Hi, a steel service centre wants to get rid of its rail cart, and a few others have asked for the same thing. They need a heavy coil transport AGV. A crane sets a coil on it with the coil's axis along the vehicle. It then follows a set route to the next bay, or somebody walks beside it and drives it. Payload is 35 t, as one coil or as two of up to 17.5 t each. Coils are 1.0 to 2.2 m in diameter, oiled, and mustn't be marked. The crane drivers get a heavy coil within 200 mm of the middle, lengthwise. Plan on 20 vehicles a year.

The floor can't be cut and the aisles are tight, so it has to turn on the spot and move sideways into a bay. Keep it under 5 m long and 3.1 m wide over everything, with the coil support no higher than 1.2 m. Empty mass is 12 t at most, because we load it on trucks by crane. Loaded, it should do 15 m/min along the aisle (sideways can be slower) and manage a 3% ramp. The floor dips by up to 10 mm under one corner, and no wheel may hang free or be overloaded there. It must stop within 250 mm from full speed, with stop circuits to IEC 60204-1. The halls run from -10 to 40 °C. They want 4 hours between charges at an average of 4.5 kW, using their adjustable 72 V chargers.

We're a heavy fabrication shop. Our laser bed takes 3 x 1.5 m, and nothing much over a metre fits on the milling table. Works cost should stay under €110,000.

---

**What 35 t does to a wheel**

I take 10 t for the vehicle itself, so 45 t stands on the floor. With supports 2.7 m apart and the coil 200 mm off centre, one end takes 35 × (0.5 + 0.2/2.7) = 20.1 t of payload and 5 t of vehicle. On four corners that is 12.55 t, or 123 kN, at the worst one.

Four single wheels lose here. A 400 x 220 polyurethane tyre carries 7.2 t rolling. At that width a 12.6 t tyre needs roughly 700 mm of diameter, which lifts the coil support to about 1.35 m against the 1.2 m allowed. Eight wheels in four pairs bear 6.3 t each and stay at 400 mm.

**Steering without steering motors**

Turning on the spot and travelling sideways need every pair to swivel. A steering motor on each pair would add four motors, gearboxes and drives. Instead, each wheel has its own 1.5 kW motor, sunk into a 190:1 hub reducer, and the two wheels of a pair run at different speeds to turn it under a slewing ring. That choice serves the cost aim most.

- **Driving:** with 2% rolling resistance on a 3% ramp, a wheel needs 45,000 × 9.81 × 0.05 × 0.2 / 8 = 552 N m. It has 9.55 × 190 × 0.85 = 1,540 N m up to half speed and about 770 at full speed.
- **Swivelling loaded at standstill:** I estimate 1,700 N m a wheel. That is above the rated torque but below the 3,080 peak, so it is allowed for seconds only.
- **Holding:** the 16 N m motor brakes give about 3,000 N m at a wheel, where the ramp asks for 331.

The reducer's bearings are rated for 80 kN running, against 62 kN. Stops limit the swivel to -125° and +185°. At 180° the outer wheel faces the open middle of the frame, where it can be taken off.

**Keeping eight wheels on a poor floor**

Each pair hangs in a rocker on a 70 mm pin and tilts 4° each way. At 123 kN the pin sees 61.5 kN / 3,765 mm² = 16 MPa of shear at each cheek.

Above the slewing ring, a floating plate slides on four hardened posts, set on a 650 mm square, and carries four stacks of disc springs. Linked hydraulic cylinders would share the load better, but each would need about a 99 mm bore at 160 bar, plus hoses and a pump. Springs are cheaper and cannot leak.

A centred 35 t coil presses the springs 8 mm of the 20 available before the buffers. A drooping module has 15 mm and keeps its grip by its own weight. An inductive sensor in each floating plate reads the spring travel, and the controller refuses to travel with more than 14.4 t on a module.

**A fixed V for the coil**

Cranes load and unload, so a lifting saddle would add height and cylinders for nothing. The choice left is the angle. Flanks at 35° would have to reach out 631 mm for a 2.2 m coil and would end near 1.24 m, which is too high. Flanks at 24° end at 1.05 m and hold a coil up to tan 24° = 0.445 g sideways. The pads touch coils from 0.58 to 2.49 m in diameter.

Pads are 20 mm NBR, because the coils are oiled. Each side is pushed outward with 171.7 kN × tan 24° = 76 kN, so the saddle sections are screwed to the deck with M12 screws. The end sections sit almost exactly over the wheel modules, which suits two 17.5 t coils.

**The frame, cut to our laser bed**

The deck is 15 mm S355 in three plates, none longer than 1,470 mm in the direction that the bed limits. Two box girders run under the saddle between the module bays. With the coil as a point load, 343 kN × 2.7 m / 4 = 232 kN m. Each girder's 410 x 20 flange lies 417 mm below the deck's middle and takes about 34 MPa, ignoring the webs.

A wheel pair sweeps a circle of about 785 mm, so the bays are 820 long. The bays interrupt the girders, and load flows round them through bulkheads, bay webs, ribs and 30 mm seats. That is the place to strain-gauge.

The whole frame doesn't fit on our mill. The wheel modules' weldments do: yokes and floating plates are faced for their slewing rings, and yokes and rockers are bored in line. On the frame we drill and tap, using jigs.

**How the pieces are made**

- **Frame, saddle, yokes, rockers and floating plates:** mostly flat S355 plate, laser or plasma cut and welded.
- **Skirts, guards and cabinet:** sheet steel, laser cut and bent where needed. Rails, ledges, bosses, sills and the side rims and soffits, at 4.1 m too long for the laser bed, are sawn from stock sections.
- **Guide posts and rocker pins:** 42CrMo4, turned, induction hardened and ground.
- **Wheel cores:** ductile iron, sand cast with 2° of draft, then turned. At 160 a year, this is the only piece that earns a pattern. One core fits all eight positions.
- **Bought:** motors, reducers, tyres, slewing rings, springs, guide bushes, drives, scanners, safety edges, load rings and battery.

The slots in the end rims are ornamental.

**Power and cables**

Four hours at 4.5 kW is 18 kWh. Lead-acid at 30 Wh/kg and 80% discharge would weigh 750 kg. A sealed, heated lithium iron phosphate pack of 73.6 V and 314 Ah holds 23 kWh in 190 kg. It sits in a tray that a fork-lift truck takes out sideways.

The motor cables of a module wind 3.25 turns up through the slewing ring's bore, so swivelling only tightens or opens the coil. They plug into a servo drive behind the end hatch, which lets a module come out with its own cables. Magnetic sensors at both ends follow a tape, so the floor stays uncut. A radio remote serves the person walking alongside.

**Stopping**

Two scanners at opposite corners, six safety edges, five stop buttons and the radio stop feed one safety relay. The drives brake at 0.5 m/s², then torque and contactors drop out: a category 1 stop. From 0.33 m/s that takes 0.33² / (2 × 0.5) = 0.11 m.

**Assembly and service**

The frame is welded upside down. Finished modules are raised into it from below, and their posts enter the seats. Cabinet, drives and battery follow, then the saddle. The slewing ring screws are reached through the side hatches.

**Check against the brief**

- **Payload and coil sizes:** met for the tyres by calculation, at 6.3 t a wheel on level floor and under 7 t on the ramp. The stress round the wheel bays isn't shown and has to be worked out before release. Proof load to be tested.
- **No marks on the coils:** to be tested with the pads. Their screw heads lie only 3 mm deep, 24 mm from where a 2.2 m coil rests, so they must go deeper unless the pads are shown to compress less.
- **Size:** met. 4.41 m long, 2.51 m wide, support 1.05 m high, or about 1.17 m with the longer spring stacks named below.
- **Empty mass:** met at an estimated 10 t, or 10.6 t once the frame is taller. The load rings stand on top of the deck, because a plain four-leg sling would pull rings on its sides against the deck's edge. The sling's legs must be 3 m or longer. At 3 m the hook is 2.58 m above the rings, and if only two diagonal ones bear, each takes 10.6 / 2 × 3 / 2.58 = 6.2 t of its 6.7. That holds up to 11.5 t, so the vehicle must be weighed before its first lift.
- **Speed and ramp:** met, 19.8 m/min and 552 of 770 N m.
- **Set route, hand control and uncut floor:** met in layout, with tape, guide sensors and radio remote. Tracking to be tested.
- **Turning on the spot and sideways travel:** met in layout. Loaded sideways speed is held to 12 m/min. Standing swivel torque to be tested.
- **10 mm dip:** contact met, overload missed. The dip shifts 10.7 kN/mm × 10 / 4 = 27 kN onto a neighbouring module. A centred coil then gives 7.0 t a wheel, but one 200 mm off gives 7.6 t against 7.2, and the controller halts the vehicle. This is the price of springs over hydraulics. Each spring stack must grow from 8 discs to 20, which cuts the shift to 27 × 8/20 = 11 kN and the worst wheel to 6.9 t, or 7.1 t on the ramp; that is close, so it has to be weighed. The coil support then rises 12 × 9.4 = 113 mm, the taller frame and added discs weigh about 0.6 t, and the buffer travel, the floor clearance, the load sensors and the power-failure stop have to be worked out again.
- **Stopping in 250 mm:** met by calculation at 110 mm plus reaction time, if that stays under 140 / 330 = 0.42 s. To be tested, as is the circuit to IEC 60204-1. If the controller fails to pass the stop on, the relay acts only after 1 s, and 330 + 33 = 363 mm is a miss: the relay must signal the stop straight to the drives, which must monitor their own braking and cut out at once if it fails. A power failure is harsher: the spring brakes stop it in an estimated 33 mm, and a sideways stop with a centred coil may put 9.8 t on a wheel for a moment. A coil 200 mm off centre makes that about 10.5 of the tyre's 10.8 t static, too close to leave unchecked.
- **Run time and chargers:** run time met at room temperature with a new pack, 23.1 × 0.8 / 4.5 = 4.1 h at 80% discharge. In frost the battery's heater adds about 0.19 kW, and 4 hours then take 4 × 4.69 / 23.1 = 81%, past that 80%. A pack aged to 80% capacity lasts 3.3 h. Both are misses, so the pack must grow. Run time at -10 °C and charging with their chargers to be tested.
- **-10 to 40 °C:** charging in frost met by calculation, the rest to be tested. The pack must not be charged while frozen, and braking charges it too. Held at 5 °C in a hall at -10 °C, its 1.6 m² of case shed about 8 × 1.6 × 15 = 190 W, so it has a 400 W heater inside. Its management blocks the charger below 0 °C, and the controller then refuses to travel. In frost the vehicle parks on its charger, because 12 hours of heating take 2.3 kWh. What the heater takes from the run time has to be tested.
- **20 a year:** met in method, with one casting pattern and no dies.
- **€110,000:** not costed, so not shown. Bought parts and shop hours have to be priced before release. Four equal modules, no steering motors, flat-cut plate and a single pattern serve it.

The softer springs, the larger battery pack and the drives' directly signalled, monitored braking are not yet in the model that follows, and they hold up its release.

design.py (build123d, millimetres) builds the pieces and their assembly, and ends with product, the parts list, where each made piece names the folder of its shop programs. Its other words: bodies: what moves as one, the first standing still; joins: how the copies of a body hold; joints: a tree, each at 0 in the pose drawn; stops: copies that meet at the end of a range; couples: gears, screws, belts and cables; rolls: how it runs on the floor; springs: their two ends; cables: drawn only; order: each copy with the way it comes from, and how far; show: about six seconds of the product at work; along: threaded on before the wire is fixed; carries: the load of its use; yearly: how many are made in a year; spec: the ratings, loads, sizes and flows of such a product; drives: what moves each axis; tools: tool points with their payload; unit: two parts of one bought reducer or screw. Part 1 of 5:

FILE: design.py
"""Trackless 35 t steel coil transport AGV: welded deck, padded V-saddle, four sprung and driven twin-wheel modules."""

from functools import cache
from math import acos, asin, atan2, cos, degrees, hypot, pi, radians, sin, sqrt, tan

from build123d import *


# ISO metric threads and their clearance holes
PITCH = {3: 0.5, 4: 0.7, 5: 0.8, 6: 1, 8: 1.25, 12: 1.75, 16: 2, 20: 2.5, 30: 3.5}
CLEAR = {3: 3.4, 4: 4.5, 5: 5.5, 6: 6.6, 8: 9, 12: 13.5, 16: 17.5, 20: 22, 30: 31}
HEX_KEY = {3: 2.5, 4: 3, 5: 4, 6: 5, 8: 6, 12: 10, 16: 14, 20: 17}
SINK = 2.24  # ISO 10642 head across, in diameters

# Deck and rim
DECK_W, DECK_L, DECK_R = 2500, 4400, 90
DECK_TOP, DECK_T = 800, 15
DECK_UNDER = DECK_TOP - DECK_T
DECK_MIDDLE = 1460  # three butt-welded plates
RIM_INSET, RIM_H, RIM_T, RIM_R, RIM_LEG = 10, 130, 5, 80, 120
RIM_X, RIM_Y, RIM_Z = DECK_W / 2 - RIM_INSET, DECK_L / 2 - RIM_INSET, DECK_UNDER - RIM_H
TRIM_TOP, TRIM_LOW, TRIM_W, TRIM_LEAN = 740, 690, 16, 34  # ornamental slots in the end rims
TRIM_END, TRIM_KNEE, TRIM_MIDDLE, TRIM_SLANT_W = 785, 380, 188, 22
TRIM_SLANTS = (238, 283, 328)
BACKING_L, BACKING_H, BACKING_T = 1620, 80, 3  # closes the slots from behind

# Skirt, hatches and ledge
SKIRT_X, SKIRT_Y, SKIRT_Z, SKIRT_T, SKIRT_CUT, SKIRT_BEND = 1170, 2120, 73, 5, 80, 6
SKIRT_IN = SKIRT_X - SKIRT_T
SOFFIT_W = RIM_X - RIM_T - SKIRT_X
SIDE_HATCH, SIDE_HATCH_Y, SIDE_HATCH_Z = (600, 370), 1270, 381
END_HATCH, END_HATCH_Z, END_HATCH_R, END_HATCH_EDGE = (390, 222), 253, 5, (12, 40)
END_HATCH_CLEAR = (350, 206)  # every plug and screw of the drives and junction boxes lies behind this opening
HATCH_GAP, HATCH_R, HATCH_EDGE, HATCH_LAP, HATCH_SCREW = 2, 10, 20, 20, 5
PANEL_BAY, PANEL_BAY_TOP = 880, 628
BATTERY_BAY, BATTERY_BAY_TOP = 1120, 640  # on the far side
JAMB_W, SILL_T = 60, 10  # behind and under the filler plate and the battery's hatch
HANDLE_L, HANDLE_D, HANDLE_OUT, HANDLE_Y, HANDLE_SCREW, HANDLE_THREAD = 160, 14, 42, 330, 6, 14  # on the battery's hatch
VENT, VENT_PITCH, VENTS, GAS_Z, GAS_HOLE, GAS_PITCH, GAS_HOLES = (10, 120), 30, 30, 762, 25, 80, 12  # cooling air for the battery
SERVICE_Y, SERVICE_Z, SERVICE_D, SERVICE_DEPTH, SERVICE_STUD_DX = 740, 480, 70, 90, 20  # isolator and charging socket
SERVICE_FLANGE, SERVICE_FLANGE_T, SERVICE_SCREW, SERVICE_SCREWS = 100, 6, 5, 80
LEDGE, LEDGE_WALL, LEDGE_R, LEDGE_LEG = 40, 5, 70, 80
LEDGE_TOP, LEDGE_MID = SKIRT_Z + LEDGE, SKIRT_Z + LEDGE / 2
LEDGE_BACK = LEDGE_R - LEDGE / 2  # from the skirt's corner to the start of the bend
LEDGE_END_L, LEDGE_SIDE_L = (2 * (half - LEDGE_BACK - LEDGE_LEG) for half in (SKIRT_X, SKIRT_Y))
EDGE_DEPTH, EDGE_LEG = 45, 40  # safety edge
EDGE_END_L, EDGE_SIDE_L = 2 * (SKIRT_X - LEDGE_BACK - EDGE_LEG), SKIRT_Y - LEDGE_BACK - EDGE_LEG
EDGE_RAIL_L, EDGE_RAIL_T, EDGE_RAIL_NECK, EDGE_RAIL_HEAD = 1900, 8, 16, 26
EDGE_SCREWS, EDGE_SCREW, EDGE_RAIL_HOLE, EDGE_LEAD_X, EDGE_LEAD_D = (-900, -300, 300, 900), 5, 5.8, 1000, 10
SIDE_RAIL_Y, EDGE_LEAD_Y = 965, 1940  # each edge's lead leaves beyond its rail
SHELF, SHELF_Z, TRACK_SENSOR, TRACK_SCREW, TRACK_SCREW_DX = (240, 170), 115, (180, 50, 25), 5, 70  # magnetic guide sensor behind each end hatch
TRACK_BACK, TRACK_DROP = 130, 35  # away from the skirt's and the shelf's steel; its face is 55 above the floor empty, 47 laden

# Corner fittings; "along" is measured from the corner at which the skirts' planes meet
GUARD_Z, GUARD_H, GUARD_T, GUARD_WING, GUARD_CUT, GUARD_BEND = 600, 105, 4, 452, 80, 4
POST_DEPTH, POST_W, GUARD_POSTS, GUARD_SCREW, GUARD_SCREW_DZ = 40, 30, (100, 435), 8, 35
LAMP_ALONG, WINDOW, WINDOW_R = 260, (170, 68), 14
LAMP, LAMP_BASE_T, LAMP_SCREW, LAMP_SCREW_DX, LEAD_HOLE = (118, 58), 14, 4, 52, 14
COLLAR_D, COLLAR_WALL, COLLAR_H, COLLAR_NOTCH, COLLAR_NOTCH_DEPTH = 70, 5, 35, 30, 18
BUTTON_HOLE = 22.5  # IEC 60947-5-1
HOOD_Z, HOOD_T, HOOD_W, HOOD_WING, HOOD_R, HOOD_TIP_R = 272, 5, 70, 200, 100, 35
HOOD_HOLE, HOOD_HOLE_AT = 14, (-50, -36)
FENDER_H, FENDER_WING, FENDER_R, FENDER_ALONG, FENDER_SCREW, FENDER_SCREW_DZ = 60, 178, 60, 162, 6, 16
FENDER_Z = LEDGE_TOP + FENDER_H / 2
FENDER_FOOT, FENDER_FOOT_SCREW = 54, 138
SCANNER_Z, SCANNER_OUT, SCANNER_BASE, SCANNER_SCREW_DX, SCANNER_SCREW_BACK, SCANNER_LEAD = 124, 58, 56, 18, 8, 22
BRACKET_W, BRACKET_T, BRACKET_H, BRACKET_REACH, BRACKET_SCREW_DX, BRACKET_SCREW_Z, BRACKET_HOLE = 90, 3, 60, 64, 33, 168, 24
VISOR_TOP, VISOR_BACK, VISOR_LIP, VISOR_REACH, VISOR_SCREW_Z, SCANNER_SCREW = 262, 44, 24, 80, 228, 5
LIFT_Y, LIFT_THREAD, LIFT_THREAD_DEPTH, LIFT_BASE_D, LIFT_PIVOT, LIFT_BAR = 1040, 30, 55, 70, 26, 22
LIFT_STEM = 60  # through the deck into the boss
LIFT_BOSS, LIFT_BOSS_GAP = 90, 0.1  # square bar that bears on the deck's underside and passes over the module's seat
LIFT_DROOP = 98.5  # the rings lie on the deck

# Saddle
SADDLE_IN, SADDLE_OUT, SADDLE_WALL, SADDLE_ANGLE = 135, 515, 10, 24
SADDLE_END_L, SADDLE_MIDDLE_L, SADDLE_GAP = 1660, 1020, 5
SADDLE_END_Y = SADDLE_MIDDLE_L / 2 + SADDLE_GAP + SADDLE_END_L / 2
BASE_T, BASE_NOSE, BASE_EDGE, SADDLE_SCREW = 12, 20, 35, 12
SADDLE_FOOT = DECK_TOP + BASE_T
SADDLE_ROWS = (90, 550)
SADDLE_END_SCREWS, SADDLE_MIDDLE_SCREWS = (-790, -460, -110, 110, 460, 790), (-430, -95, 95, 430)  # clear of the webs and seams under the deck
INNER_WALL_H, STITCH_GAP, STITCH_PITCH, STITCH_H = 37, 95, 165, 3
SADDLE_RIB_T, END_RIBS, MIDDLE_RIBS = 15, 6, 4  # inner ribs
FLANK_W, FLANK_T, FLANK_LIP, PAD_T = 425, 15, 3, 20
PAD_SCREW, PAD_SINK, PAD_EDGE = 8, 3, 40
END_PAD_SCREWS, MIDDLE_PAD_SCREWS = (-780, -260, 260, 780), (-460, 0, 460)

# Frame under the deck
MODULE_X, MODULE_Y, BAY = 750, 1350, 820
WEB_T, BULKHEAD_Z, GIRDER_Z, GIRDER_IN, GIRDER_OUT, FLANGE_LAND = 20, 210, 385, 135, 495, 15
BULKHEADS = (MODULE_Y - (BAY + WEB_T) / 2, MODULE_Y + (BAY + WEB_T) / 2)
GIRDER_L = 2 * BULKHEADS[0] - WEB_T
DIAPHRAGM_T, DIAPHRAGMS, NOSE_T = 15, (-460, 0, 460), 15
MANHOLE_D, MANHOLE_Z = 200, 370
DUCT_Z, DUCT_W, DUCT_H, DUCT_X, DUCT_Y, BATTERY_DUCT_Y = 735, 220, 64, 670, 740, 250
DUCT_R, LINER_T, LINER_LIP, LANE_X, LANE_PITCH = 20, 3, 6, 578, 13  # the cables lie side by side
JUNCTION, JUNCTION_Z, JUNCTION_SCREW, JUNCTION_SCREW_DX = (124, 54, 40), 324, 6, 72
DRIVER, DRIVER_X, DRIVER_Z, DRIVER_BASE_T, DRIVER_SCREW = (160, 100, 150), 85, 224, 6, 6  # servo drives behind the end hatches, cooled by the bulkheads
APRON_W, APRON_Z = 360, 150  # the end bulkheads reach down behind the drives
BRAKE_RESISTOR, RESISTOR_SCREW_DY = (50, 100, 20), 58
BAY_WALL_T, BAY_WALL_Z, CABINET_WALL_Y, BATTERY_WALL_Y = 10, 120, 450, 520
RAIL, RAIL_T, RAIL_L, RAIL_SCREW, RAIL_GAUGE, RAIL_HOLES = 60, 6, 630, 8, 35, (-298, -60, 60, 298)
RAIL_X = SKIRT_IN - SKIRT_T - RAIL_L / 2
SEAT_T, SEAT_OUT, SEAT_RIB_X = 30, 1150, 990

# Wheels
WHEEL_D, WHEEL_W, DRIVE_TRACK = 400, 220, 470
TYRE_BORE, TYRE_PRESS = 304.8, 0.4  # 12 inch press-on band
AXLE_Z, TYRE_SEAT, TYRE_BAND = WHEEL_D / 2, TYRE_BORE + TYRE_PRESS, TYRE_BORE + 20
CORE_WEB_AT, CORE_WEB_T, CORE_MOUTH, CORE_DRAFT, CORE_LEAD, CORE_SPOT = 133, 22, 275, 2, 22, 236
WHEEL_PILOT, WHEEL_CIRCLE, WHEEL_SCREWS, WHEEL_SCREW, HUB_D = 150, 188, 10, 16, 225
DRIVE_WHEEL_IN, PILOT_PLAY = (DRIVE_TRACK - WHEEL_W) / 2, 0.08

# Wheel drive, along the axle from the module's middle
RATIO, MOTOR_TORQUE, MOTOR_RPM, GEAR_EFFICIENCY = 190, 9.55, 3000, 0.85
MOTOR_FACE, MOTOR_D, MOTOR_FLANGE, MOTOR_FLANGE_T = 205, 124, 130, 12  # IEC 130 servo flange
MOTOR_SPIGOT, MOTOR_CIRCLE, MOTOR_SHAFT, MOTOR_SCREW = 110, 145, 22, 8
TAIL_AT, TAIL_DY, TAIL_TOP = 54, 20, 90  # the motor's two keyed sockets
REDUCER_SPIGOT, REDUCER_FLANGE, REDUCER_FLANGE_T, REDUCER_CIRCLE, REDUCER_SCREWS, REDUCER_SCREW = 200, 270, 20, 245, 12, 12
DRIVE_HUB_FACE = DRIVE_WHEEL_IN + CORE_WEB_AT

# Rocker and yoke
PIN_Z, PIN_D, PIN_PLAY, PIN_NOSE, PIN_TAIL, ROCK = 300, 70, 0.18, 3, 23, 4  # pressing closes the bushes by 0.08
ROCKER_L, ROCKER_END_T, ROCKER_SIDE_T, ROCKER_LAND, ROCKER_FOOT = 296, 40, 30, 10, 130  # 13 between the reducer's flange and each end, for the weld
DRIVE_ROCKER_HALF, ROCKER_SIDE_H, ROCKER_EAR, FIXTURE_HOLE = 100, 280, (45, 80), 6.6
BUSH_D, BUSH_PRESS, BUSH_FLANGE, BUSH_FLANGE_T, END_PLAY = 85, 0.1, 110, 6, 1
CHEEK_W, CHEEK_T = 140, 40
CHEEK_IN = ROCKER_L / 2 + ROCKER_END_T + BUSH_FLANGE_T + END_PLAY
CHEEK_OUT = CHEEK_IN + CHEEK_T
KEEPER, KEEPER_T, KEEPER_BITE, KEEPER_SCREW, KEEPER_SCREW_DX, KEEPER_PLAY = (120, 50), 10, 10, 12, 40, 1
KEEPER_Z = PIN_Z + PIN_D / 2 - KEEPER_BITE + KEEPER[1] / 2
NIPPLE, NIPPLE_PITCH, NIPPLE_DEPTH, GREASE_HOLE = 10, 1, 12, 4
YOKE_Z, YOKE_T, YOKE_D, LUG_W, LUG_REACH = 430, 30, 510, 50, 325
KEY_HOLE = 25  # through the yoke, under each screw of the inner ring
YOKE_FACING, YOKE_FIXTURE = 3, 300  # faced after welding; what is left standing centres the outer ring

# Swivel: slewing ring 011.25.400 to JB/T 2300
RING_Z = YOKE_Z + YOKE_T - YOKE_FACING
RING_H, RING_STEP, RING_BORE, RING_RACE, RING_GAP, RING_D = 70, 10, 307, 400, 2, 493
RING_INNER_CIRCLE, RING_OUTER_CIRCLE, RING_SCREWS, RING_SCREW, RING_HOLE = 343, 457, 20, 16, 18
INNER_SCREW_L, OUTER_SCREW_L, RING_SINK_D, RING_SINK = 100, 80, 26, 12
RING_SEAT_D, RING_SEAT_BORE, RING_SEAT_T, RING_SEAT_FACING, RING_SEAT_FIXTURE = 400, 225.4, 25, 5, 266  # faced after welding; leaves a ring spanner room over the outer screws
RING_PLAY = 0.1
INNER_PILOT, OUTER_PILOT = RING_BORE - RING_PLAY, RING_RACE + RING_GAP - RING_PLAY
GEAR_MODULE, RING_TEETH, RING_FACE, PINION_TEETH, BACKLASH = 6, 86, 50, 18, 0.2
PINION_Y = GEAR_MODULE * (RING_TEETH + PINION_TEETH) / 2
PINION_FACE, PINION_HUB, PINION_HUB_H, PINION_SCREW = 10, 30, 31, 5
PINION_Z = RING_Z + RING_FACE - PINION_FACE - 2
ENCODER_D, ENCODER_SPIGOT, ENCODER_SHAFT, ENCODER_CIRCLE, ENCODER_SCREW = 58, 36, 10, 48, 4  # 58 mm clamping flange
MOUNT, MOUNT_T, MOUNT_SCREW, MOUNT_SCREW_DX = (170, 64), 4, 8, 72
# It steers within 120 degrees each way; at 180 its outer wheel faces the open middle of the frame, and comes off there
SWIVEL, STOP_RADIUS, STOP_D = (-125, 185), 295, 50  # each limit switch trips 5 degrees before its stop, and stays tripped
SWITCH_THREAD, SWITCH_L, SWITCH_PLUG, SWITCH_GAP = 18, 100, 42, 3

# Suspension
FLOAT_Z = RING_Z + RING_H + RING_SEAT_T - RING_SEAT_FACING
FLOAT, FLOAT_T, FLOAT_R, FLOAT_HOLE, ENCODER_HOLE = 790, 40, 70, 230, 70
FLOAT_TOP = FLOAT_Z + FLOAT_T
SPRING_D, SPRING_BORE, SPRING_T, SPRING_DISCS = 125, 64, 6, 8  # DIN 2093 group 2, each 9.6 high: 76.8 long when free, 48 when flat
SPRING_FITTED = 75.5  # under the empty vehicle; the payload takes 8 more, and works the discs from 100 to 650 MPa
DROOP, BUMP = 15, 20  # the buffers are met at 210 kN a module; as it droops the stacks unload, and it grips by its own weight
BUMP_STOP_D, BUMP_STOP_X, BUFFER_H, BUFFER_STUD, BUFFER_STUD_L = 80, 250, 30, 12, 20
BUMP_STOP_H = SPRING_FITTED - BUMP - BUFFER_H
SEAT_Z = FLOAT_TOP + SPRING_FITTED
LOAD_SENSOR_AT, LOAD_SENSOR_GAP = (-350, -120), BUMP + 5  # in the floating plate; it reads its distance from the seat, and is zeroed with the vehicle empty
LOAD_THREAD, LOAD_PITCH, LOAD_NUT = 30, 1.5, (36, 5)  # IEC 60947-5-2 barrel, M30 x 1.5
# Four posts, each held at both ends, and two bushes on each take the moments of driving and braking
GUIDE_SQUARE, GUIDE_D, GUIDE_PLAY, GUIDE_END_PLAY = 650, 63, 0.4, 2
GUIDE_L = SEAT_Z - BULKHEAD_Z - GUIDE_END_PLAY
SPIGOT_HOLE, SPIGOT_LEAD, SPIGOT_PLAY, SPIGOT_L, POST_SCREW, POST_WASHER = 25, 2, 0.5, 22, 12, (40, CLEAR[12], 10)
SLEEVE_D, SLEEVE_BORE, GUIDE_BUSH_D, GUIDE_BUSH_L, GUIDE_BUSH_PRESS = 100, 70, 75, 60, 0.04
BUSH_SUNK = (1, 35)  # from the sleeve's foot, and from its top to keep clear of the weld
SLEEVE_L = FLOAT_Z - BULKHEAD_Z - DROOP
BRIDGE_L, BRIDGE_T, BRIDGE_NOSE, BRIDGE_SWEEP, BRIDGE_SCREW, BRIDGE_SCREWS = 750, 25, 275, 415, 20, (-325, -245, 245, 325)
BRIDGE_BAR = (70, 30)  # welded behind the bulkhead's lower edge
BRIDGE_BAR_Y = BAY / 2 + WEB_T + BRIDGE_BAR[0] / 2
LIFT_BOSS_L = RIM_X - RIM_T - SEAT_RIB_X - WEB_T / 2
LIFT_X = RIM_X - RIM_T - LIFT_BOSS_L / 2

# A module's looms, laid and clipped on the bench
# The motors' loom winds up through the ring's bore, between a core on the yoke and a sleeve in the ring seat; swivelling only tightens the coil to R71 or opens it to R94
LOOM_R, LOOM_TURNS, MOTOR_LOOM, SENSOR_LOOM = 79, 3.25, 25, 13
LOOM_CORE_D, LOOM_CORE_WALL, LOOM_SLEEVE_D, LOOM_SLEEVE_WALL, LOOM_SLEEVE_L = 110, 3, 225, 4.5, 90
YOKE_SLOT, YOKE_SLOT_Y = (140, 56), -94
CLIP_W, CLIP_T, CLIP_FOOT, CLIP_SCREW = 20, 2, 10, 6  # DIN 3016 form 1, rubber lined
# Clips: x, y, and the way that the foot points
YOKE_CLIP = (LOOM_R, 0, 0)
FLOAT_CLIPS = {MOTOR_LOOM: [(-150, LOOM_R, 90), (-370, LOOM_R, 90)], SENSOR_LOOM: [(130, 0, 0), (-370, 170, 90)]}
WEB_CLIP_Y, WEB_CLIP_Z = 240, {MOTOR_LOOM: 470, SENSOR_LOOM: 540}  # the looms hang free from the floating plate to these, on the bay web
LOOM_DUCT, LOOM_DUCT_X = (275, 470), {MOTOR_LOOM: 235, SENSOR_LOOM: 295}  # through the end bulkhead, above the drive and further out

# Battery: a sealed pack in a tray that a fork-lift truck takes out sideways
PACK, PACK_EAR, PACK_EAR_T, PACK_SCREW_DX, POLE_AT, POLE_H = (560, 800, 270), 40, 6, 200, (-220, 330), 28
TRAY_Z, TRAY_T, TRAY_H, TRAY_LIP, TRAY_PLAY = 200, 5, 120, 26, 5
TRAY_W, TRAY_L = PACK[0] + 2 * (TRAY_T + TRAY_PLAY), 2 * (BATTERY_WALL_Y - 2 * RAIL_T)
TRAY_X = -(SKIRT_IN - SKIRT_T - 1 - TRAY_LIP - TRAY_W / 2)
POCKET, POCKET_WALL, POCKET_Y = (140, 70), 4, 250  # for forks of 100 x 40, above the ledge
# Socket and fuses on the bay wall above the pack: out from the vehicle's middle, and up
CONNECTOR, CONNECTOR_AT, PLUG_L, PLUG_NOSE, CONNECTOR_SCREW, CONNECTOR_SCREW_DY = (150, 104, 52), (890, 655), 110, 40, 6, 40
MAIN_FUSE, FUSE_HOLDER, FUSES_AT = (60, 130, 55), (44, 80, 50), [(620, 640), (620, 565)]

# Cabinet; u runs along the vehicle and v up, from the middle of its front
CABINET, CABINET_DEPTH, CABINET_T, CABINET_Z = (876, 374), 350, 2.5, 439
OPENING, DOOR_GAP, DOOR_SEAM, DOOR_LAP, MULLION = (836, 330), 3, 15, 20, 50
DOOR_H, DOOR_EDGE = OPENING[1] - 2 * DOOR_GAP, OPENING[0] / 2 - DOOR_GAP
HINGE_SET, HINGE_V, HINGE_ROOM, GUTTER_DEPTH = 8, 110, 20, 60  # concealed hinges, in a gutter outside the seal
GASKET_T, GASKET_FITTED, GASKET_W = 3, 2, 15
DRIP_RAIL = (20, 5)
CATCH, CATCH_T, CATCH_ROOM = (26, 200), 1.5, 2  # on the button panel; the locked door holds it shut
PUSH_BUTTONS = [(-336 + 80 * k, -21) for k in range(4)]
PILOT_AT, SELECTOR_AT, STOP_AT = [(-316 + 100 * k, 74) for k in range(3)]
LEGEND, LEGEND_DROP = (46, 18), 36
SCREEN_AT, SCREEN, SCREEN_CUT, SCREEN_SCREWS = (226, -8), (200, 146), (176, 122), (188, 134)
LOCK_AT, LOCK, LOCK_HOLE, LOCK_SCREW_DV = (56, -8), (28, 90), 20, 34
TONGUE_T, TONGUE_SQUARE, TONGUE_SCREW, TONGUE_PLAY, TONGUE_RAMP = 3, 7, 5, 0.1, (5, 2)
ANTENNA_AT, ANTENNA_HOLE = (361, -69), 10
BACK_T, BACK_FRAME, BACK_SCREW = 5, 25, 5  # the mounting plate and all on it
BACK_SCREWS = [(u, v * (CABINET[1] - BACK_FRAME) / 2) for u in (-400, -135, 135, 400) for v in (-1, 1)]
DEVICE_SCREW, EAR, EAR_T, SOCKET_H = 4, 16, 3, 10
# name: centres, width, height, depth
DEVICES = {"Vehicle controller": ([(-310, 90)], 130, 80, 60), "Radio receiver": ([(-200, 90)], 70, 80, 50),
           "Safety relay": ([(-120, 90)], 68, 80, 110), "Converter": ([(12, 90)], 180, 80, 60),
           "Control fuse": ([(130, 90)], *FUSE_HOLDER), "Drive fuse": ([(195 + 55 * k, 90) for k in range(4)], *FUSE_HOLDER),
           "Terminal block": ([(-146, -26)], 160, 70, 45), "Precharge timer": ([(-48, -26)], 22, 80, 80), "Main contactor": ([(10, -26), (170, -26)], 80, 80, 95),
           "Precharge resistor": ([(90, -26)], 40, 80, 30), "Bus bar block": ([(298, -26)], 160, 80, 50)}
BOARD, BOARD_T, BOARD_AT, BOARD_EDGE, BOARD_SCREW, BOARD_LIFT = (140, 90), 1.6, (-301, -18), 5, 3, 10
BOARD_HOLES = [(a * (BOARD[0] / 2 - BOARD_EDGE), b * (BOARD[1] / 2 - BOARD_EDGE)) for a in (-1, 0, 1) for b in (-1, 1)]
BOARD_HOLE, BOARD_TERMINAL_V = 3.2, 38
# Terminals for the lamps, the sounder and the four modules' brakes; then supply, inputs and brake supply
BOARD_OUTPUTS = [(u, -BOARD_TERMINAL_V) for u in (-48, -32, -16, 16, 32, 48)] + [(u, BOARD_TERMINAL_V) for u in (-20, 29, 54)]
GLAND_PITCH, LARGE_GLAND, SMALL_GLAND, GLAND_V = 1.5, 25, 16, (-135, -95)
DRIVER_GLANDS = {(a, b): [(b * (230 - 10 * a + 40 * k), GLAND_V[a < 0]) for k in range(5)] for a in (-1, 1) for b in (-1, 1)}
HARNESS_GLANDS = [(u, GLAND_V[0]) for u in (-130, 130, -175, 175)]
BATTERY_GLANDS = [(u, GLAND_V[0]) for u in (35, 80)]
PILOT_GLANDS = [(u, GLAND_V[1]) for u in (110, 155)]
SOUNDER_AT, SOUNDER_D, SOUNDER_SCREW_DX = (-45, -124), 56, 37
LARGE_GLANDS, SMALL_GLANDS = HARNESS_GLANDS + BATTERY_GLANDS, PILOT_GLANDS + [at for row in DRIVER_GLANDS.values() for at in row]

REMOTE_AT, REMOTE_TURN, REMOTE, REMOTE_GUARD = (1124, -1680, DECK_TOP), 4, (102, 205, 70), 124


# ---------------------------------------------------------------- shared features

def frame(origin, z, x):
    return Location(Plane(origin, x_dir=x, z_dir=z))


def on_circle(diameter, count, start=0):
    turns = [radians(start + k * 360 / count) for k in range(count)]
    return [(diameter / 2 * cos(a), diameter / 2 * sin(a)) for a in turns]


def corners(width, height, inset=0):
    return [(a * (width / 2 - inset), b * (height / 2 - inset)) for a in (-1, 1) for b in (-1, 1)]


def holes(points, diameter):
    """Round holes in the open sketch."""
    with Locations(*points):
        Circle(diameter / 2, mode=Mode.SUBTRACT)


def window(points, width, height, radius):
    """Rounded openings in the open sketch."""
    with Locations(*points):
        RectangleRounded(width, height, radius, mode=Mode.SUBTRACT)


def span(x0, x1, y0, y1, mode=Mode.ADD):
    """A rectangle in the open sketch, by its edges."""
    Polygon((x0, y0), (x1, y0), (x1, y1), (x0, y1), align=None, mode=mode)


def block(x0, x1, y0, y1, z0, z1, mode=Mode.ADD):
    """A box in the open part, by its faces."""
    with Locations((x0, y0, z0)):
        Box(x1 - x0, y1 - y0, z1 - z0, align=Align.MIN, mode=mode)


def pins(points, diameter, z0, z1, mode=Mode.ADD):
    """Cylinders along z in the open part."""
    with Locations(*[(x, y, (z0 + z1) / 2) for x, y in points]):
        Cylinder(diameter / 2, abs(z1 - z0), mode=mode)


def blind_threads(points, size, face, depth):
    """Tapped holes from the face at z, toward the sign of depth, drilled three pitches deeper."""
    way = 1 if depth > 0 else -1
    pins(points, size, face, face + depth, Mode.SUBTRACT)
    pins(points, round(size - PITCH[size], 1), face, face + depth + way * 3 * PITCH[size], Mode.SUBTRACT)


def sunk_holes(points, size, face, deeper=0, clearance=None):
    """Countersunk holes for ISO 10642 screws, from the face at z."""
    with Locations(*[(x, y, face) for x, y in points]):
        CounterSinkHole((clearance or CLEAR[size]) / 2, SINK * size / 2 + deeper, counter_sink_angle=90)


def half_section(points):
    """The sketch of a round piece from (diameter, z) points."""
    with BuildSketch(Plane.XZ) as section:
        Polygon(*[(d / 2, z) for d, z in points], align=None)
    return section.sketch


def bent_section(points, radius, thickness, plane=Plane.XY):
    """The sketch of bent sheet: its outside runs through the points and turns left; radius is the inner one."""
    with BuildSketch(plane) as section:
        with BuildLine():
            FilletPolyline(*points, radius=radius + thickness)
            offset(amount=thickness, side=Side.LEFT)
        make_face()
    return section.sketch


def gear_outline(teeth):
    """Involute teeth of 20 degrees, the first one on +x."""
    pitch = GEAR_MODULE * teeth / 2
    base, tip, root = pitch * cos(radians(20)), pitch + GEAR_MODULE, pitch - 1.25 * GEAR_MODULE
    involute = lambda r: tan(acos(base / r)) - acos(base / r)
    half = lambda r: (pi * GEAR_MODULE / 2 - BACKLASH) / (2 * pitch) + involute(pitch) - involute(max(r, base))
    radii = [max(root, base), pitch, tip] if root > base else [base + (tip - base) * f for f in (0, 0.15, 0.4, 0.7, 1)]
    foot = 0.5 * GEAR_MODULE if root < base else 0  # the root fillet that the hob leaves
    land = half(root) + foot / root
    spot = lambda r, a: (r * cos(a), r * sin(a))
    with BuildLine(mode=Mode.PRIVATE) as tooth:
        for side in (-1, 1):
            flank = [spot(r, side * half(r)) for r in radii]
            for first in range(0, len(flank) - 1, 2):
                ThreePointArc(*flank[first:first + 3])
            if foot:
                Line(spot(root + foot, side * half(root)), flank[0])
                TangentArc(spot(root + foot, side * half(root)), spot(root, side * land), tangent=spot(-1, side * half(root)))
        ThreePointArc(spot(tip, -half(tip)), spot(tip, 0), spot(tip, half(tip)))
        ThreePointArc(spot(root, land), spot(root, pi / teeth), spot(root, 2 * pi / teeth - land))
    return Face(Wire([edge.rotate(Axis.Z, 360 * k / teeth) for k in range(teeth) for edge in tooth.edges()]))


def clip_reach(loom):
    """From the middle of a loom to the screw of its clip."""
    return loom / 2 + CLIP_T + CLIP_FOOT


def clip_hole(loom, x, y, turn):
    return x + clip_reach(loom) * cos(radians(turn)), y + clip_reach(loom) * sin(radians(turn))


def flat_plate(width, height, thickness):
    with BuildPart() as plate:
        with BuildSketch():
            Rectangle(width, height)
        extrude(amount=thickness)
    return plate.part


def round_bar(diameter, length):
    with BuildPart() as bar:
        with BuildSketch():
            Circle(diameter / 2)
        extrude(amount=length)
    return bar.part


# ---------------------------------------------------------------- deck and frame

def saddle_holes(stations, centre=0):
    return [(side * x, centre + y) for side in (-1, 1) for x in SADDLE_ROWS for y in stations]


@cache
def make_end_deck():
    with BuildPart() as deck:
        with BuildSketch() as outline:
            span(-DECK_W / 2, DECK_W / 2, DECK_MIDDLE / 2, DECK_L / 2)
            fillet(outline.vertices().group_by(Axis.Y)[-1], DECK_R)
            holes(saddle_holes(SADDLE_END_SCREWS[1:], SADDLE_END_Y), SADDLE_SCREW)
            holes([(side * LIFT_X, LIFT_Y) for side in (-1, 1)], CLEAR[LIFT_THREAD])
        extrude(amount=DECK_T)
    return deck.part


@cache
def make_middle_deck():
    first = SADDLE_END_Y + SADDLE_END_SCREWS[0]
    with BuildPart() as deck:
        with BuildSketch():
            Rectangle(DECK_W, DECK_MIDDLE)
            holes(saddle_holes((-first, *SADDLE_MIDDLE_SCREWS, first)), SADDLE_SCREW)
        extrude(amount=DECK_T)
    return deck.part


DRIVER_HOLES = corners(DRIVER[0] - 2 * EAR, DRIVER[1] + EAR)
BULKHEAD_DUCTS = [(side * DUCT_X, DUCT_Z) for side in (-1, 1)]
END_BULKHEAD_DUCTS = BULKHEAD_DUCTS + [(side * LOOM_DUCT[0], LOOM_DUCT[1]) for side in (-1, 1)]


def bulkhead(outer):
    with BuildPart() as plate:
        with BuildSketch():
            span(-SKIRT_IN, SKIRT_IN, BULKHEAD_Z, DECK_UNDER)
            holes([(side * MODULE_X, MANHOLE_Z) for side in (-1, 1)], MANHOLE_D)
            window(END_BULKHEAD_DUCTS if outer else BULKHEAD_DUCTS, DUCT_W, DUCT_H, DUCT_R)
            if outer:
                foot, root = APRON_W / 2, APRON_W / 2 + BULKHEAD_Z - APRON_Z
                Polygon((-root, BULKHEAD_Z), (-foot, APRON_Z), (foot, APRON_Z), (root, BULKHEAD_Z), align=None)
                for x in (-DRIVER_X, DRIVER_X):
                    holes([(x + a * JUNCTION_SCREW_DX, JUNCTION_Z) for a in (-1, 1)], JUNCTION_SCREW)
                    holes([(x + u, DRIVER_Z + v) for u, v in DRIVER_HOLES], DRIVER_SCREW)
        extrude(amount=WEB_T)
    return plate.part


@cache
def make_bulkhead():
    return bulkhead(False)


@cache
def make_end_bulkhead():
    return bulkhead(True)


@cache
def make_bridge_bar():
    with BuildPart() as bar:
        with BuildSketch():
            Rectangle(BRIDGE_L, BRIDGE_BAR[0])
            holes([(x, 0) for x in BRIDGE_SCREWS], BRIDGE_SCREW)
        extrude(amount=BRIDGE_BAR[1] / 2, both=True)
    return bar.part


WEB_DUCTS = [(end * y, DUCT_Z) for end in (-1, 1) for y in (BATTERY_DUCT_Y, DUCT_Y)]


@cache
def make_girder_web():
    with BuildPart() as web:
        with BuildSketch():
            span(-GIRDER_L / 2, GIRDER_L / 2, GIRDER_Z, DECK_UNDER)
            window(WEB_DUCTS, DUCT_W, DUCT_H, DUCT_R)
        extrude(amount=WEB_T)
    return web.part


@cache
def make_girder_flange():
    return flat_plate(GIRDER_OUT - GIRDER_IN + WEB_T + 2 * FLANGE_LAND, GIRDER_L, WEB_T)


def diaphragm(width):
    with BuildPart() as plate:
        with BuildSketch() as outline:
            span(-width / 2, width / 2, GIRDER_Z, DECK_UNDER)
            chamfer(outline.vertices(), 20)  # clears the seams that it crosses
            holes([(0, (GIRDER_Z + DECK_UNDER) / 2)], 100)
        extrude(amount=DIAPHRAGM_T)
    return plate.part


@cache
def make_girder_diaphragm():
    return diaphragm(GIRDER_OUT - GIRDER_IN - WEB_T)


@cache
def make_centre_diaphragm():
    return diaphragm(2 * GIRDER_IN - WEB_T)


@cache
def make_bay_web():
    with BuildPart() as web:
        with BuildSketch():
            span(-BAY / 2, BAY / 2, GIRDER_Z, DECK_UNDER)
            holes([(end * WEB_CLIP_Y, z + clip_reach(loom)) for end in (-1, 1) for loom, z in WEB_CLIP_Z.items()], CLIP_SCREW)
        extrude(amount=WEB_T)
    return web.part


@cache
def make_seat_rib():
    return flat_plate(BAY, DECK_UNDER - SEAT_Z - SEAT_T, WEB_T)


@cache
def make_nose_web():
    length = SKIRT_Y - SKIRT_T - BULKHEADS[1] - WEB_T / 2
    with BuildPart() as web:
        with BuildSketch():
            Polygon((0, GIRDER_Z), (40, GIRDER_Z), (length, RIM_Z - 40), (length, DECK_UNDER), (0, DECK_UNDER), align=None)
        extrude(amount=NOSE_T)
    return web.part


GUIDES = corners(GUIDE_SQUARE, GUIDE_SQUARE)


@cache
def make_module_seat():
    with BuildPart() as seat:
        with BuildSketch():
            span(GIRDER_IN + WEB_T / 2 - MODULE_X, SEAT_OUT - MODULE_X, -BAY / 2, BAY / 2)
            holes(GUIDES, SPIGOT_HOLE)
        extrude(amount=SEAT_T)
        chamfer([e for e in seat.edges().filter_by(GeomType.CIRCLE).group_by(Axis.Z)[0] if e.radius == SPIGOT_HOLE / 2], SPIGOT_LEAD)
    return seat.part


@cache
def make_bump_stop():
    with BuildPart() as stop:
        with BuildSketch():
            Circle(BUMP_STOP_D / 2)
            holes([(0, 0)], BUFFER_STUD)
        extrude(amount=BUMP_STOP_H)
    return stop.part


@cache
def make_bump_buffer():
    with BuildPart() as buffer:
        pins([(0, 0)], BUMP_STOP_D, 0, BUFFER_H)
        fillet(buffer.edges().sort_by(Axis.Z)[-1], 5)
        threaded_stem(BUFFER_STUD, BUFFER_STUD_L)
    return buffer.part


CONNECTOR_HOLES = [(0, b * CONNECTOR_SCREW_DY) for b in (-1, 1)]
FUSE_HOLES = [(x + a * (size[1] + EAR) / 2, z) for (x, z), size in zip(FUSES_AT, (MAIN_FUSE, FUSE_HOLDER)) for a in (-1, 1)]


@cache
def make_bay_wall():
    web, outside = GIRDER_OUT + WEB_T / 2, SKIRT_IN - SKIRT_T
    with BuildPart() as wall:
        with BuildSketch():
            span(web, outside, BAY_WALL_Z, DECK_UNDER)
            span(web, web + FLANGE_LAND + 5, BAY_WALL_Z, GIRDER_Z + 15, Mode.SUBTRACT)
            window([(DUCT_X, DUCT_Z)], DUCT_W, DUCT_H, DUCT_R)
            holes([(CONNECTOR_AT[0], CONNECTOR_AT[1] + y) for _, y in CONNECTOR_HOLES], CONNECTOR_SCREW)
            holes(FUSE_HOLES, DEVICE_SCREW)
        extrude(amount=BAY_WALL_T)
    return wall.part


@cache
def make_duct_liner():
    with BuildPart() as liner:
        for grow, depth in ((0, WEB_T), (LINER_LIP, -LINER_T)):
            with BuildSketch():
                RectangleRounded(DUCT_W + 2 * grow, DUCT_H + 2 * grow, DUCT_R + grow)
                window([(0, 0)], DUCT_W - 2 * LINER_T, DUCT_H - 2 * LINER_T, DUCT_R - LINER_T)
            extrude(amount=depth)
    return liner.part


@cache
def make_slide_rail():
    with BuildPart() as rail:
        with BuildSketch(Plane.YZ):
            span(0, RAIL, 0, RAIL)
            span(RAIL_T, RAIL, RAIL_T, RAIL, Mode.SUBTRACT)
        extrude(amount=RAIL_L / 2, both=True)
        pins([(x, RAIL_GAUGE) for x in RAIL_HOLES], CLEAR[RAIL_SCREW], 0, RAIL_T, Mode.SUBTRACT)
    return rail.part


@cache
def make_lifting_boss():
    """Welded to deck and rib while the bay is still open, then to the skirt's notch and the rim before the soffit goes on."""
    with BuildPart() as boss:
        with BuildSketch():
            Rectangle(LIFT_BOSS, LIFT_BOSS_L)
        extrude(amount=-LIFT_BOSS)
        blind_threads([(0, 0)], LIFT_THREAD, 0, -LIFT_THREAD_DEPTH)
    return boss.part


# ---------------------------------------------------------------- skirts, rim and ledge

def on_chamfer(u, z, out=0):
    """A place on the cut corner of the skirt, facing out; the corner's own origin is where the skirts' planes meet."""
    root = sqrt(0.5)
    return frame((-SKIRT_CUT / 2 + root * (u + out), SKIRT_CUT / 2 + root * (u - out), z), (1, -1, 0), (1, 1, 0))


def on_wings(along, z, out=0):
    """The two places so far from a corner, on the walls that meet there."""
    return [frame((-along, -out, z), (0, -1, 0), (1, 0, 0)), frame((out, along, z), (1, 0, 0), (0, 1, 0))]


def lamp_holes(x):
    holes([(x, GUARD_Z)], LEAD_HOLE)
    holes([(x + a * LAMP_SCREW_DX, GUARD_Z) for a in (-1, 1)], LAMP_SCREW)


def fender_foot_holes(corner):
    return [(corner - FENDER_FOOT_SCREW, FENDER_Z + b * FENDER_SCREW_DZ) for b in (-1, 1)]


@cache
def make_end_skirt():
    tip = SKIRT_CUT - SKIRT_T / 2
    knee = SKIRT_X - SKIRT_CUT
    with BuildPart() as skirt:
        outside = [(-knee - tip, tip), (-knee, 0), (knee, 0), (knee + tip, tip)]
        extrude(bent_section(outside, SKIRT_BEND, SKIRT_T, Plane.XY.offset(SKIRT_Z)), DECK_UNDER - SKIRT_Z, dir=(0, 0, 1))
        with BuildSketch(Plane.XZ):
            with Locations((0, END_HATCH_Z)):
                RectangleRounded(*END_HATCH, END_HATCH_R)
            with Locations((EDGE_LEAD_X, LEDGE_MID)):
                Circle(LEAD_HOLE / 2)
            with Locations(*[(side * (SKIRT_X - LAMP_ALONG), GUARD_Z) for side in (-1, 1)]):
                Circle(LEAD_HOLE / 2)
                with GridLocations(2 * LAMP_SCREW_DX, 0, 2, 1):
                    Circle(LAMP_SCREW / 2)
            with Locations(*fender_foot_holes(SKIRT_X)):
                Circle(FENDER_SCREW / 2)
        extrude(amount=-SKIRT_T, mode=Mode.SUBTRACT)
        right, left = Pos(SKIRT_X, 0), Pos(-SKIRT_X, 0) * Rot(0, 0, -90)
        with Locations(right * on_chamfer(0, GUARD_Z), left * on_chamfer(0, GUARD_Z), right * on_chamfer(0, SCANNER_Z + SCANNER_LEAD)):
            Hole(LEAD_HOLE / 2, SKIRT_T)
        with Locations(*[right * on_chamfer(a * BRACKET_SCREW_DX, z) for a in (-1, 1) for z in (BRACKET_SCREW_Z, VISOR_SCREW_Z)]):
            Hole(SCANNER_SCREW / 2, SKIRT_T)
    return skirt.part


SERVICE_HOLES = corners(SERVICE_SCREWS, SERVICE_SCREWS)


def side_skirt(bay, service, scanner=False):
    notch = LIFT_BOSS / 2 + LIFT_BOSS_GAP
    with BuildPart() as skirt:
        with BuildSketch():
            span(bay / 2, SKIRT_Y - SKIRT_CUT, SKIRT_Z, DECK_UNDER)
            window([(SIDE_HATCH_Y, SIDE_HATCH_Z)], *SIDE_HATCH, HATCH_R)
            span(LIFT_Y - notch, LIFT_Y + notch, DECK_UNDER - LIFT_BOSS - LIFT_BOSS_GAP, DECK_UNDER, Mode.SUBTRACT)
            holes([(EDGE_LEAD_Y, LEDGE_MID)], LEAD_HOLE)
            lamp_holes(SKIRT_Y - LAMP_ALONG)
            if scanner:
                holes(fender_foot_holes(SKIRT_Y), FENDER_SCREW)
            if service:
                holes([(SERVICE_Y, SERVICE_Z)], SERVICE_D + 2)
                holes([(SERVICE_Y + y, SERVICE_Z + z) for y, z in SERVICE_HOLES], SERVICE_SCREW)
        extrude(amount=SKIRT_T)
    return skirt.part


@cache
def make_panel_skirt():
    return side_skirt(PANEL_BAY, False)


@cache
def make_battery_skirt():
    return side_skirt(BATTERY_BAY, True)


@cache
def make_panel_scanner_skirt():
    return side_skirt(PANEL_BAY, False, scanner=True)


@cache
def make_battery_scanner_skirt():
    return side_skirt(BATTERY_BAY, True, scanner=True)


@cache
def make_panel_header():
    return flat_plate(PANEL_BAY, DECK_UNDER - PANEL_BAY_TOP, SKIRT_T)


def gas_holes(middle):
    """The row just under the deck, in an upright plate whose own middle is at this height."""
    return [(GAS_PITCH * (k - (GAS_HOLES - 1) / 2), GAS_Z - middle) for k in range(GAS_HOLES)]


@cache
def make_battery_header():
    with BuildPart() as header:
        with BuildSketch():
            Rectangle(BATTERY_BAY, DECK_UNDER - BATTERY_BAY_TOP)
            holes(gas_holes((DECK_UNDER + BATTERY_BAY_TOP) / 2), GAS_HOLE)
        extrude(amount=SKIRT_T)
    return header.part


FILLER = (PANEL_BAY, CABINET_Z - CABINET[1] / 2 - LEDGE_TOP)
BATTERY_HATCH = (BATTERY_BAY, BATTERY_BAY_TOP - LEDGE_TOP)
HANDLES = [(side * HANDLE_Y, 0) for side in (-1, 1)]
HANDLE_FEET = [(side * HANDLE_L / 2, 0) for side in (-1, 1)]


def hatch_screws(opening):
    across, down = END_HATCH_EDGE if opening == END_HATCH else (HATCH_EDGE, HATCH_EDGE)
    return corners(opening[0] - 2 * across, opening[1] - 2 * down)


def hatch(opening, radius, vents=(), handles=()):
    with BuildPart() as cover:
        with BuildSketch():
            RectangleRounded(opening[0] - 2 * HATCH_GAP, opening[1] - 2 * HATCH_GAP, radius)
            if vents:
                window(vents, *VENT, 4)
            for u, v in handles:
                holes([(u + foot, v) for foot, _ in HANDLE_FEET], CLEAR[HANDLE_SCREW])
        extrude(amount=SKIRT_T)
        sunk_holes(hatch_screws(opening), HATCH_SCREW, SKIRT_T)
    return cover.part


def hatch_frame(opening, clear, radius):
    with BuildPart() as rest:
        with BuildSketch():
            RectangleRounded(opening[0] + 2 * HATCH_LAP, opening[1] + 2 * HATCH_LAP, HATCH_R)
            window([(0, 0)], *clear, radius)
            holes(hatch_screws(opening), HATCH_SCREW)
        extrude(amount=SKIRT_T)
    return rest.part


def jamb(opening):
    with BuildPart() as strip:
        with BuildSketch():
            Rectangle(JAMB_W, opening[1] - 14)
            holes([(-HATCH_EDGE, b * (opening[1] / 2 - HATCH_EDGE)) for b in (-1, 1)], HATCH_SCREW)
        extrude(amount=SKIRT_T)
    return strip.part


@cache
def make_side_hatch():
    return hatch(SIDE_HATCH, HATCH_R - HATCH_GAP)


@cache
def make_end_hatch():
    return hatch(END_HATCH, END_HATCH_R - HATCH_GAP)


@cache
def make_filler_plate():
    return hatch(FILLER, 3)


@cache
def make_battery_hatch():
    return hatch(BATTERY_HATCH, 3, [(VENT_PITCH * (k - (VENTS - 1) / 2), (BATTERY_HATCH[1] - VENT[1]) / 2 - HATCH_EDGE) for k in range(VENTS)], HANDLES)


@cache
def make_hatch_handle():
    half = HANDLE_L / 2
    with BuildPart() as handle:
        with BuildLine(Plane.XZ) as path:
            FilletPolyline((-half, 0), (-half, HANDLE_OUT), (half, HANDLE_OUT), (half, 0), radius=20)
        with BuildSketch(Plane.XY.shift_origin((-half, 0, 0))):
            Circle(HANDLE_D / 2)
        sweep(path=path.wire())
        blind_threads(HANDLE_FEET, HANDLE_SCREW, 0, HANDLE_THREAD)
    return handle.part


@cache
def make_side_hatch_frame():
    return hatch_frame(SIDE_HATCH, [size - 2 * HATCH_LAP for size in SIDE_HATCH], 50)


@cache
def make_end_hatch_frame():
    return hatch_frame(END_HATCH, END_HATCH_CLEAR, END_HATCH_R)


@cache
def make_filler_jamb():
    return jamb(FILLER)


@cache
def make_battery_jamb():
    return jamb(BATTERY_HATCH)


@cache
def make_filler_sill():
    return flat_plate(PANEL_BAY, LEDGE, SILL_T)


@cache
def make_battery_sill():
    return flat_plate(BATTERY_BAY, LEDGE, SILL_T)

@cache
def make_end_rim():
    lean = lambda z: (TRIM_TOP - z) * tan(radians(TRIM_LEAN))

    def slant(side, x, low):
        edges = [(x - lean(low), low), (x + TRIM_SLANT_W - lean(low), low), (x + TRIM_SLANT_W, TRIM_TOP), (x, TRIM_TOP)]
        Polygon(*[(side * a, z) for a, z in edges], align=None)

    with BuildPart() as rim:
        outside = [(-RIM_X, RIM_LEG), (-RIM_X, 0), (RIM_X, 0), (RIM_X, RIM_LEG)]
        extrude(bent_section(outside, RIM_R - RIM_T, RIM_T, Plane.XY.offset(RIM_Z)), RIM_H, dir=(0, 0, 1))
        with BuildSketch(Plane.XZ):
            for side in (-1, 1):
                for x in (TRIM_MIDDLE, *TRIM_SLANTS, TRIM_KNEE):
                    slant(side, x, TRIM_LOW)
                span(side * TRIM_KNEE, side * TRIM_END, TRIM_TOP - TRIM_W, TRIM_TOP)
            reach = TRIM_MIDDLE + TRIM_SLANT_W - lean(TRIM_LOW)
            span(-reach, reach, TRIM_LOW, TRIM_LOW + TRIM_W)
        extrude(amount=-RIM_T, mode=Mode.SUBTRACT)
    return rim.part


@cache
def make_rim_backing():
    return flat_plate(BACKING_L, BACKING_H, BACKING_T)


def side_rim(vented):
    with BuildPart() as rim:
        with BuildSketch():
            Rectangle(2 * (RIM_Y - RIM_LEG), RIM_H)
            if vented:
                holes(gas_holes(RIM_Z + RIM_H / 2), GAS_HOLE)
        extrude(amount=RIM_T / 2, both=True)
    return rim.part


@cache
def make_panel_rim():
    return side_rim(False)


@cache
def make_battery_rim():
    return side_rim(True)


@cache
def make_end_soffit():
    knee = SKIRT_X - SKIRT_CUT
    with BuildPart() as soffit:
        with BuildSketch() as outline:
            span(-SKIRT_X - SOFFIT_W, SKIRT_X + SOFFIT_W, -SOFFIT_W, SKIRT_CUT)
            fillet(outline.vertices().group_by(Axis.Y)[0], RIM_R - RIM_T)
            Polygon((-SKIRT_X, SKIRT_CUT), (-knee, 0), (knee, 0), (SKIRT_X, SKIRT_CUT), align=None, mode=Mode.SUBTRACT)
        extrude(amount=RIM_T)
    return soffit.part


@cache
def make_side_soffit():
    return flat_plate(2 * (SKIRT_Y - SKIRT_CUT), SOFFIT_W, RIM_T)


def ledge_tube(length, screws, leads):
    with BuildPart() as tube:
        with BuildSketch(Plane.YZ):
            RectangleRounded(LEDGE, LEDGE, 2 * LEDGE_WALL)
            window([(0, 0)], LEDGE - 2 * LEDGE_WALL, LEDGE - 2 * LEDGE_WALL, LEDGE_WALL)
        extrude(amount=length / 2, both=True)
        pins([(x, 0) for x in screws], EDGE_SCREW, 0, LEDGE / 2, Mode.SUBTRACT)
        pins([(x, 0) for x in leads], EDGE_LEAD_D, -LEDGE / 2, LEDGE / 2, Mode.SUBTRACT)
    return tube.part


@cache
def make_end_ledge():
    return ledge_tube(LEDGE_END_L, EDGE_SCREWS, [EDGE_LEAD_X])


@cache
def make_side_ledge():
    return ledge_tube(LEDGE_SIDE_L, [side * SIDE_RAIL_Y + x for side in (-1, 1) for x in EDGE_SCREWS], [-EDGE_LEAD_Y, EDGE_LEAD_Y])


@cache
def make_ledge_corner():
    start = (-LEDGE_BACK - LEDGE_LEG, -LEDGE / 2)
    with BuildPart() as bend:
        with BuildLine():
            FilletPolyline(start, (LEDGE / 2, -LEDGE / 2), (LEDGE / 2, LEDGE_BACK + LEDGE_LEG), radius=LEDGE_R)
        with BuildSketch(Plane(start, x_dir=(0, 1, 0), z_dir=(1, 0, 0))):
            RectangleRounded(LEDGE, LEDGE, 2 * LEDGE_WALL)
            window([(0, 0)], LEDGE - 2 * LEDGE_WALL, LEDGE - 2 * LEDGE_WALL, LEDGE_WALL)
        sweep()
    return bend.part


def edge_rail_outline(play=0):
    neck, head, step = EDGE_RAIL_NECK / 2 + play, EDGE_RAIL_HEAD / 2 + play, EDGE_RAIL_T / 2 - play
    side = [(neck, 0), (neck, step), (head, step), (head, EDGE_RAIL_T + play)]
    return side + [(-y, z) for y, z in reversed(side)]


@cache
def make_edge_rail():
    with BuildPart() as rail:
        with BuildSketch(Plane.YZ):
            Polygon(*edge_rail_outline(), align=None)
        extrude(amount=EDGE_RAIL_L / 2, both=True)
        sunk_holes([(x, 0) for x in EDGE_SCREWS], EDGE_SCREW, EDGE_RAIL_T, clearance=EDGE_RAIL_HOLE)
    return rail.part


def edge_section(plane, slot):
    """The hollow rubber D of the safety edge, its foot on the sketch's x axis."""
    with BuildSketch(plane) as section:
        span(-LEDGE / 2, LEDGE / 2, 0, EDGE_DEPTH - LEDGE / 2)
        with Locations((0, EDGE_DEPTH - LEDGE / 2)):
            Circle(LEDGE / 2)
            with Locations((0, 2)):
                Circle(LEDGE / 2 - 7, mode=Mode.SUBTRACT)
        if slot:
            Polygon(*edge_rail_outline(0.2), align=None, mode=Mode.SUBTRACT)
    return section.sketch


def safety_edge(length):
    with BuildPart() as edge:
        extrude(edge_section(Plane.YZ, True), length / 2, both=True)
    return edge.part


@cache
def make_end_safety_edge():
    return safety_edge(EDGE_END_L)


@cache
def make_side_safety_edge():
    return safety_edge(EDGE_SIDE_L)


@cache
def make_safety_edge_corner():
    start = (-LEDGE_BACK - EDGE_LEG, -LEDGE)
    with BuildPart() as corner:
        with BuildLine() as path:
            FilletPolyline(start, (LEDGE, -LEDGE), (LEDGE, LEDGE_BACK + EDGE_LEG), radius=LEDGE_R + LEDGE / 2)
        sweep(edge_section(Plane(start, x_dir=(0, 0, 1), z_dir=(1, 0, 0)), False), path.wire())
    return corner.part


TRACK_HOLES = [(a * TRACK_SCREW_DX, 0) for a in (-1, 1)]


@cache
def make_sensor_shelf():
    with BuildPart() as shelf:
        with BuildSketch() as outline:
            span(-SHELF[0] / 2, SHELF[0] / 2, -TRACK_BACK, SHELF[1] - TRACK_BACK)
            fillet(outline.vertices().group_by(Axis.Y)[-1], 15)
            holes([(0, 0)], LEAD_HOLE)
            holes(TRACK_HOLES, CLEAR[TRACK_SCREW])
        extrude(amount=SKIRT_T)
    return shelf.part


@cache
def make_guide_sensor():
    with BuildPart() as sensor:
        with BuildSketch():
            RectangleRounded(*TRACK_SENSOR[:2], 5)
        extrude(amount=-TRACK_SENSOR[2])
        blind_threads(TRACK_HOLES, TRACK_SCREW, 0, -10)
    return sensor.part


@cache
def make_grommet():
    with BuildPart() as grommet:
        body = LEAD_HOLE + 0.4
        revolve(half_section([(8, -2), (20, -2), (20, 0), (body, 0), (body, SKIRT_T - 1), (body - 1.5, SKIRT_T), (8, SKIRT_T)]), Axis.Z)
    return grommet.part


@cache
def make_lead_sleeve():
    with BuildPart() as sleeve:
        with BuildSketch():
            Circle(EDGE_LEAD_D / 2)
            holes([(0, 0)], EDGE_LEAD_D - 3)
        extrude(amount=-LEDGE)
    return sleeve.part


# ---------------------------------------------------------------- corner fittings

GUARD_OUT = POST_DEPTH + GUARD_T
GUARD_FACE = sqrt(0.5) * (2 * GUARD_OUT + SKIRT_CUT - GUARD_CUT)  # from the skirt's cut corner to the guard's


@cache
def make_corner_guard():
    outside = [(-GUARD_WING, -GUARD_OUT), (GUARD_OUT - GUARD_CUT, -GUARD_OUT), (GUARD_OUT, GUARD_CUT - GUARD_OUT), (GUARD_OUT, GUARD_WING)]
    with BuildPart() as guard:
        extrude(bent_section(outside, GUARD_BEND, GUARD_T), GUARD_H / 2, both=True)
        with BuildSketch(*[Plane(place) for place in on_wings(LAMP_ALONG, 0, POST_DEPTH)]):
            RectangleRounded(*WINDOW, WINDOW_R)
        extrude(amount=GUARD_T, mode=Mode.SUBTRACT)
        with Locations(*[place for along in GUARD_POSTS for b in (-1, 1) for place in on_wings(along, b * GUARD_SCREW_DZ, GUARD_OUT)]):
            Hole(CLEAR[GUARD_SCREW] / 2, GUARD_T)
        with Locations(on_chamfer(0, 0, GUARD_FACE)):
            Hole(BUTTON_HOLE / 2, GUARD_T)
    return guard.part


@cache
def make_guard_post():
    with BuildPart() as bar:
        with BuildSketch():
            Rectangle(POST_W, GUARD_H)
        extrude(amount=POST_DEPTH / 2, both=True)
        blind_threads([(0, -GUARD_SCREW_DZ), (0, GUARD_SCREW_DZ)], GUARD_SCREW, POST_DEPTH / 2, -2 * GUARD_SCREW)
    return bar.part


@cache
def make_fender_post():
    """A channel whose longer leg is screwed to the skirt; x runs from its back toward the corner, z out from the skirt."""
    row = lambda along: [(FENDER_WING - along, b * FENDER_SCREW_DZ) for b in (-1, 1)]
    with BuildPart() as post:
        outside = [(POST_W, POST_DEPTH), (0, POST_DEPTH), (0, 0), (FENDER_FOOT, 0)]
        extrude(bent_section(outside, BRACKET_T, BRACKET_T, Plane.XZ), FENDER_H / 2 - 1, both=True)
        pins(row(FENDER_FOOT_SCREW), CLEAR[FENDER_SCREW], 0, BRACKET_T, Mode.SUBTRACT)
        pins(row(FENDER_ALONG), FENDER_SCREW, POST_DEPTH - BRACKET_T, POST_DEPTH, Mode.SUBTRACT)
    return post.part


@cache
def make_stop_collar():
    with BuildPart() as collar:
        with BuildSketch():
            Circle(COLLAR_D / 2)
            holes([(0, 0)], COLLAR_D - 2 * COLLAR_WALL)
        extrude(amount=COLLAR_H)
        block(-COLLAR_D, COLLAR_D, -COLLAR_NOTCH / 2, COLLAR_NOTCH / 2, COLLAR_H - COLLAR_NOTCH_DEPTH, COLLAR_H, Mode.SUBTRACT)
    return collar.part


@cache
def make_scanner_hood():
    with BuildPart() as hood:
        with BuildSketch() as outline:
            Polygon((-HOOD_WING, 0), (-HOOD_WING, -HOOD_W), (HOOD_W, -HOOD_W), (HOOD_W, HOOD_WING), (0, HOOD_WING), (0, SKIRT_CUT), (-SKIRT_CUT, 0), align=None)
            fillet([v for v in outline.vertices() if (v.X, v.Y) == (HOOD_W, -HOOD_W)], HOOD_R)
            fillet([v for v in outline.vertices() if (v.X, v.Y) in ((-HOOD_WING, -HOOD_W), (HOOD_W, HOOD_WING))], HOOD_TIP_R)
            holes([HOOD_HOLE_AT], HOOD_HOLE)
        extrude(amount=HOOD_T)
    return hood.part


@cache
def make_scanner_fender():
    outside = [(-FENDER_WING, -GUARD_OUT), (GUARD_OUT, -GUARD_OUT), (GUARD_OUT, FENDER_WING)]
    with BuildPart() as fender:
        extrude(bent_section(outside, FENDER_R, GUARD_T), FENDER_H / 2 - 1, both=True)
        with Locations(*[place for b in (-1, 1) for place in on_wings(FENDER_ALONG, b * FENDER_SCREW_DZ, GUARD_OUT)]):
            Hole(CLEAR[FENDER_SCREW] / 2, GUARD_T)
    return fender.part
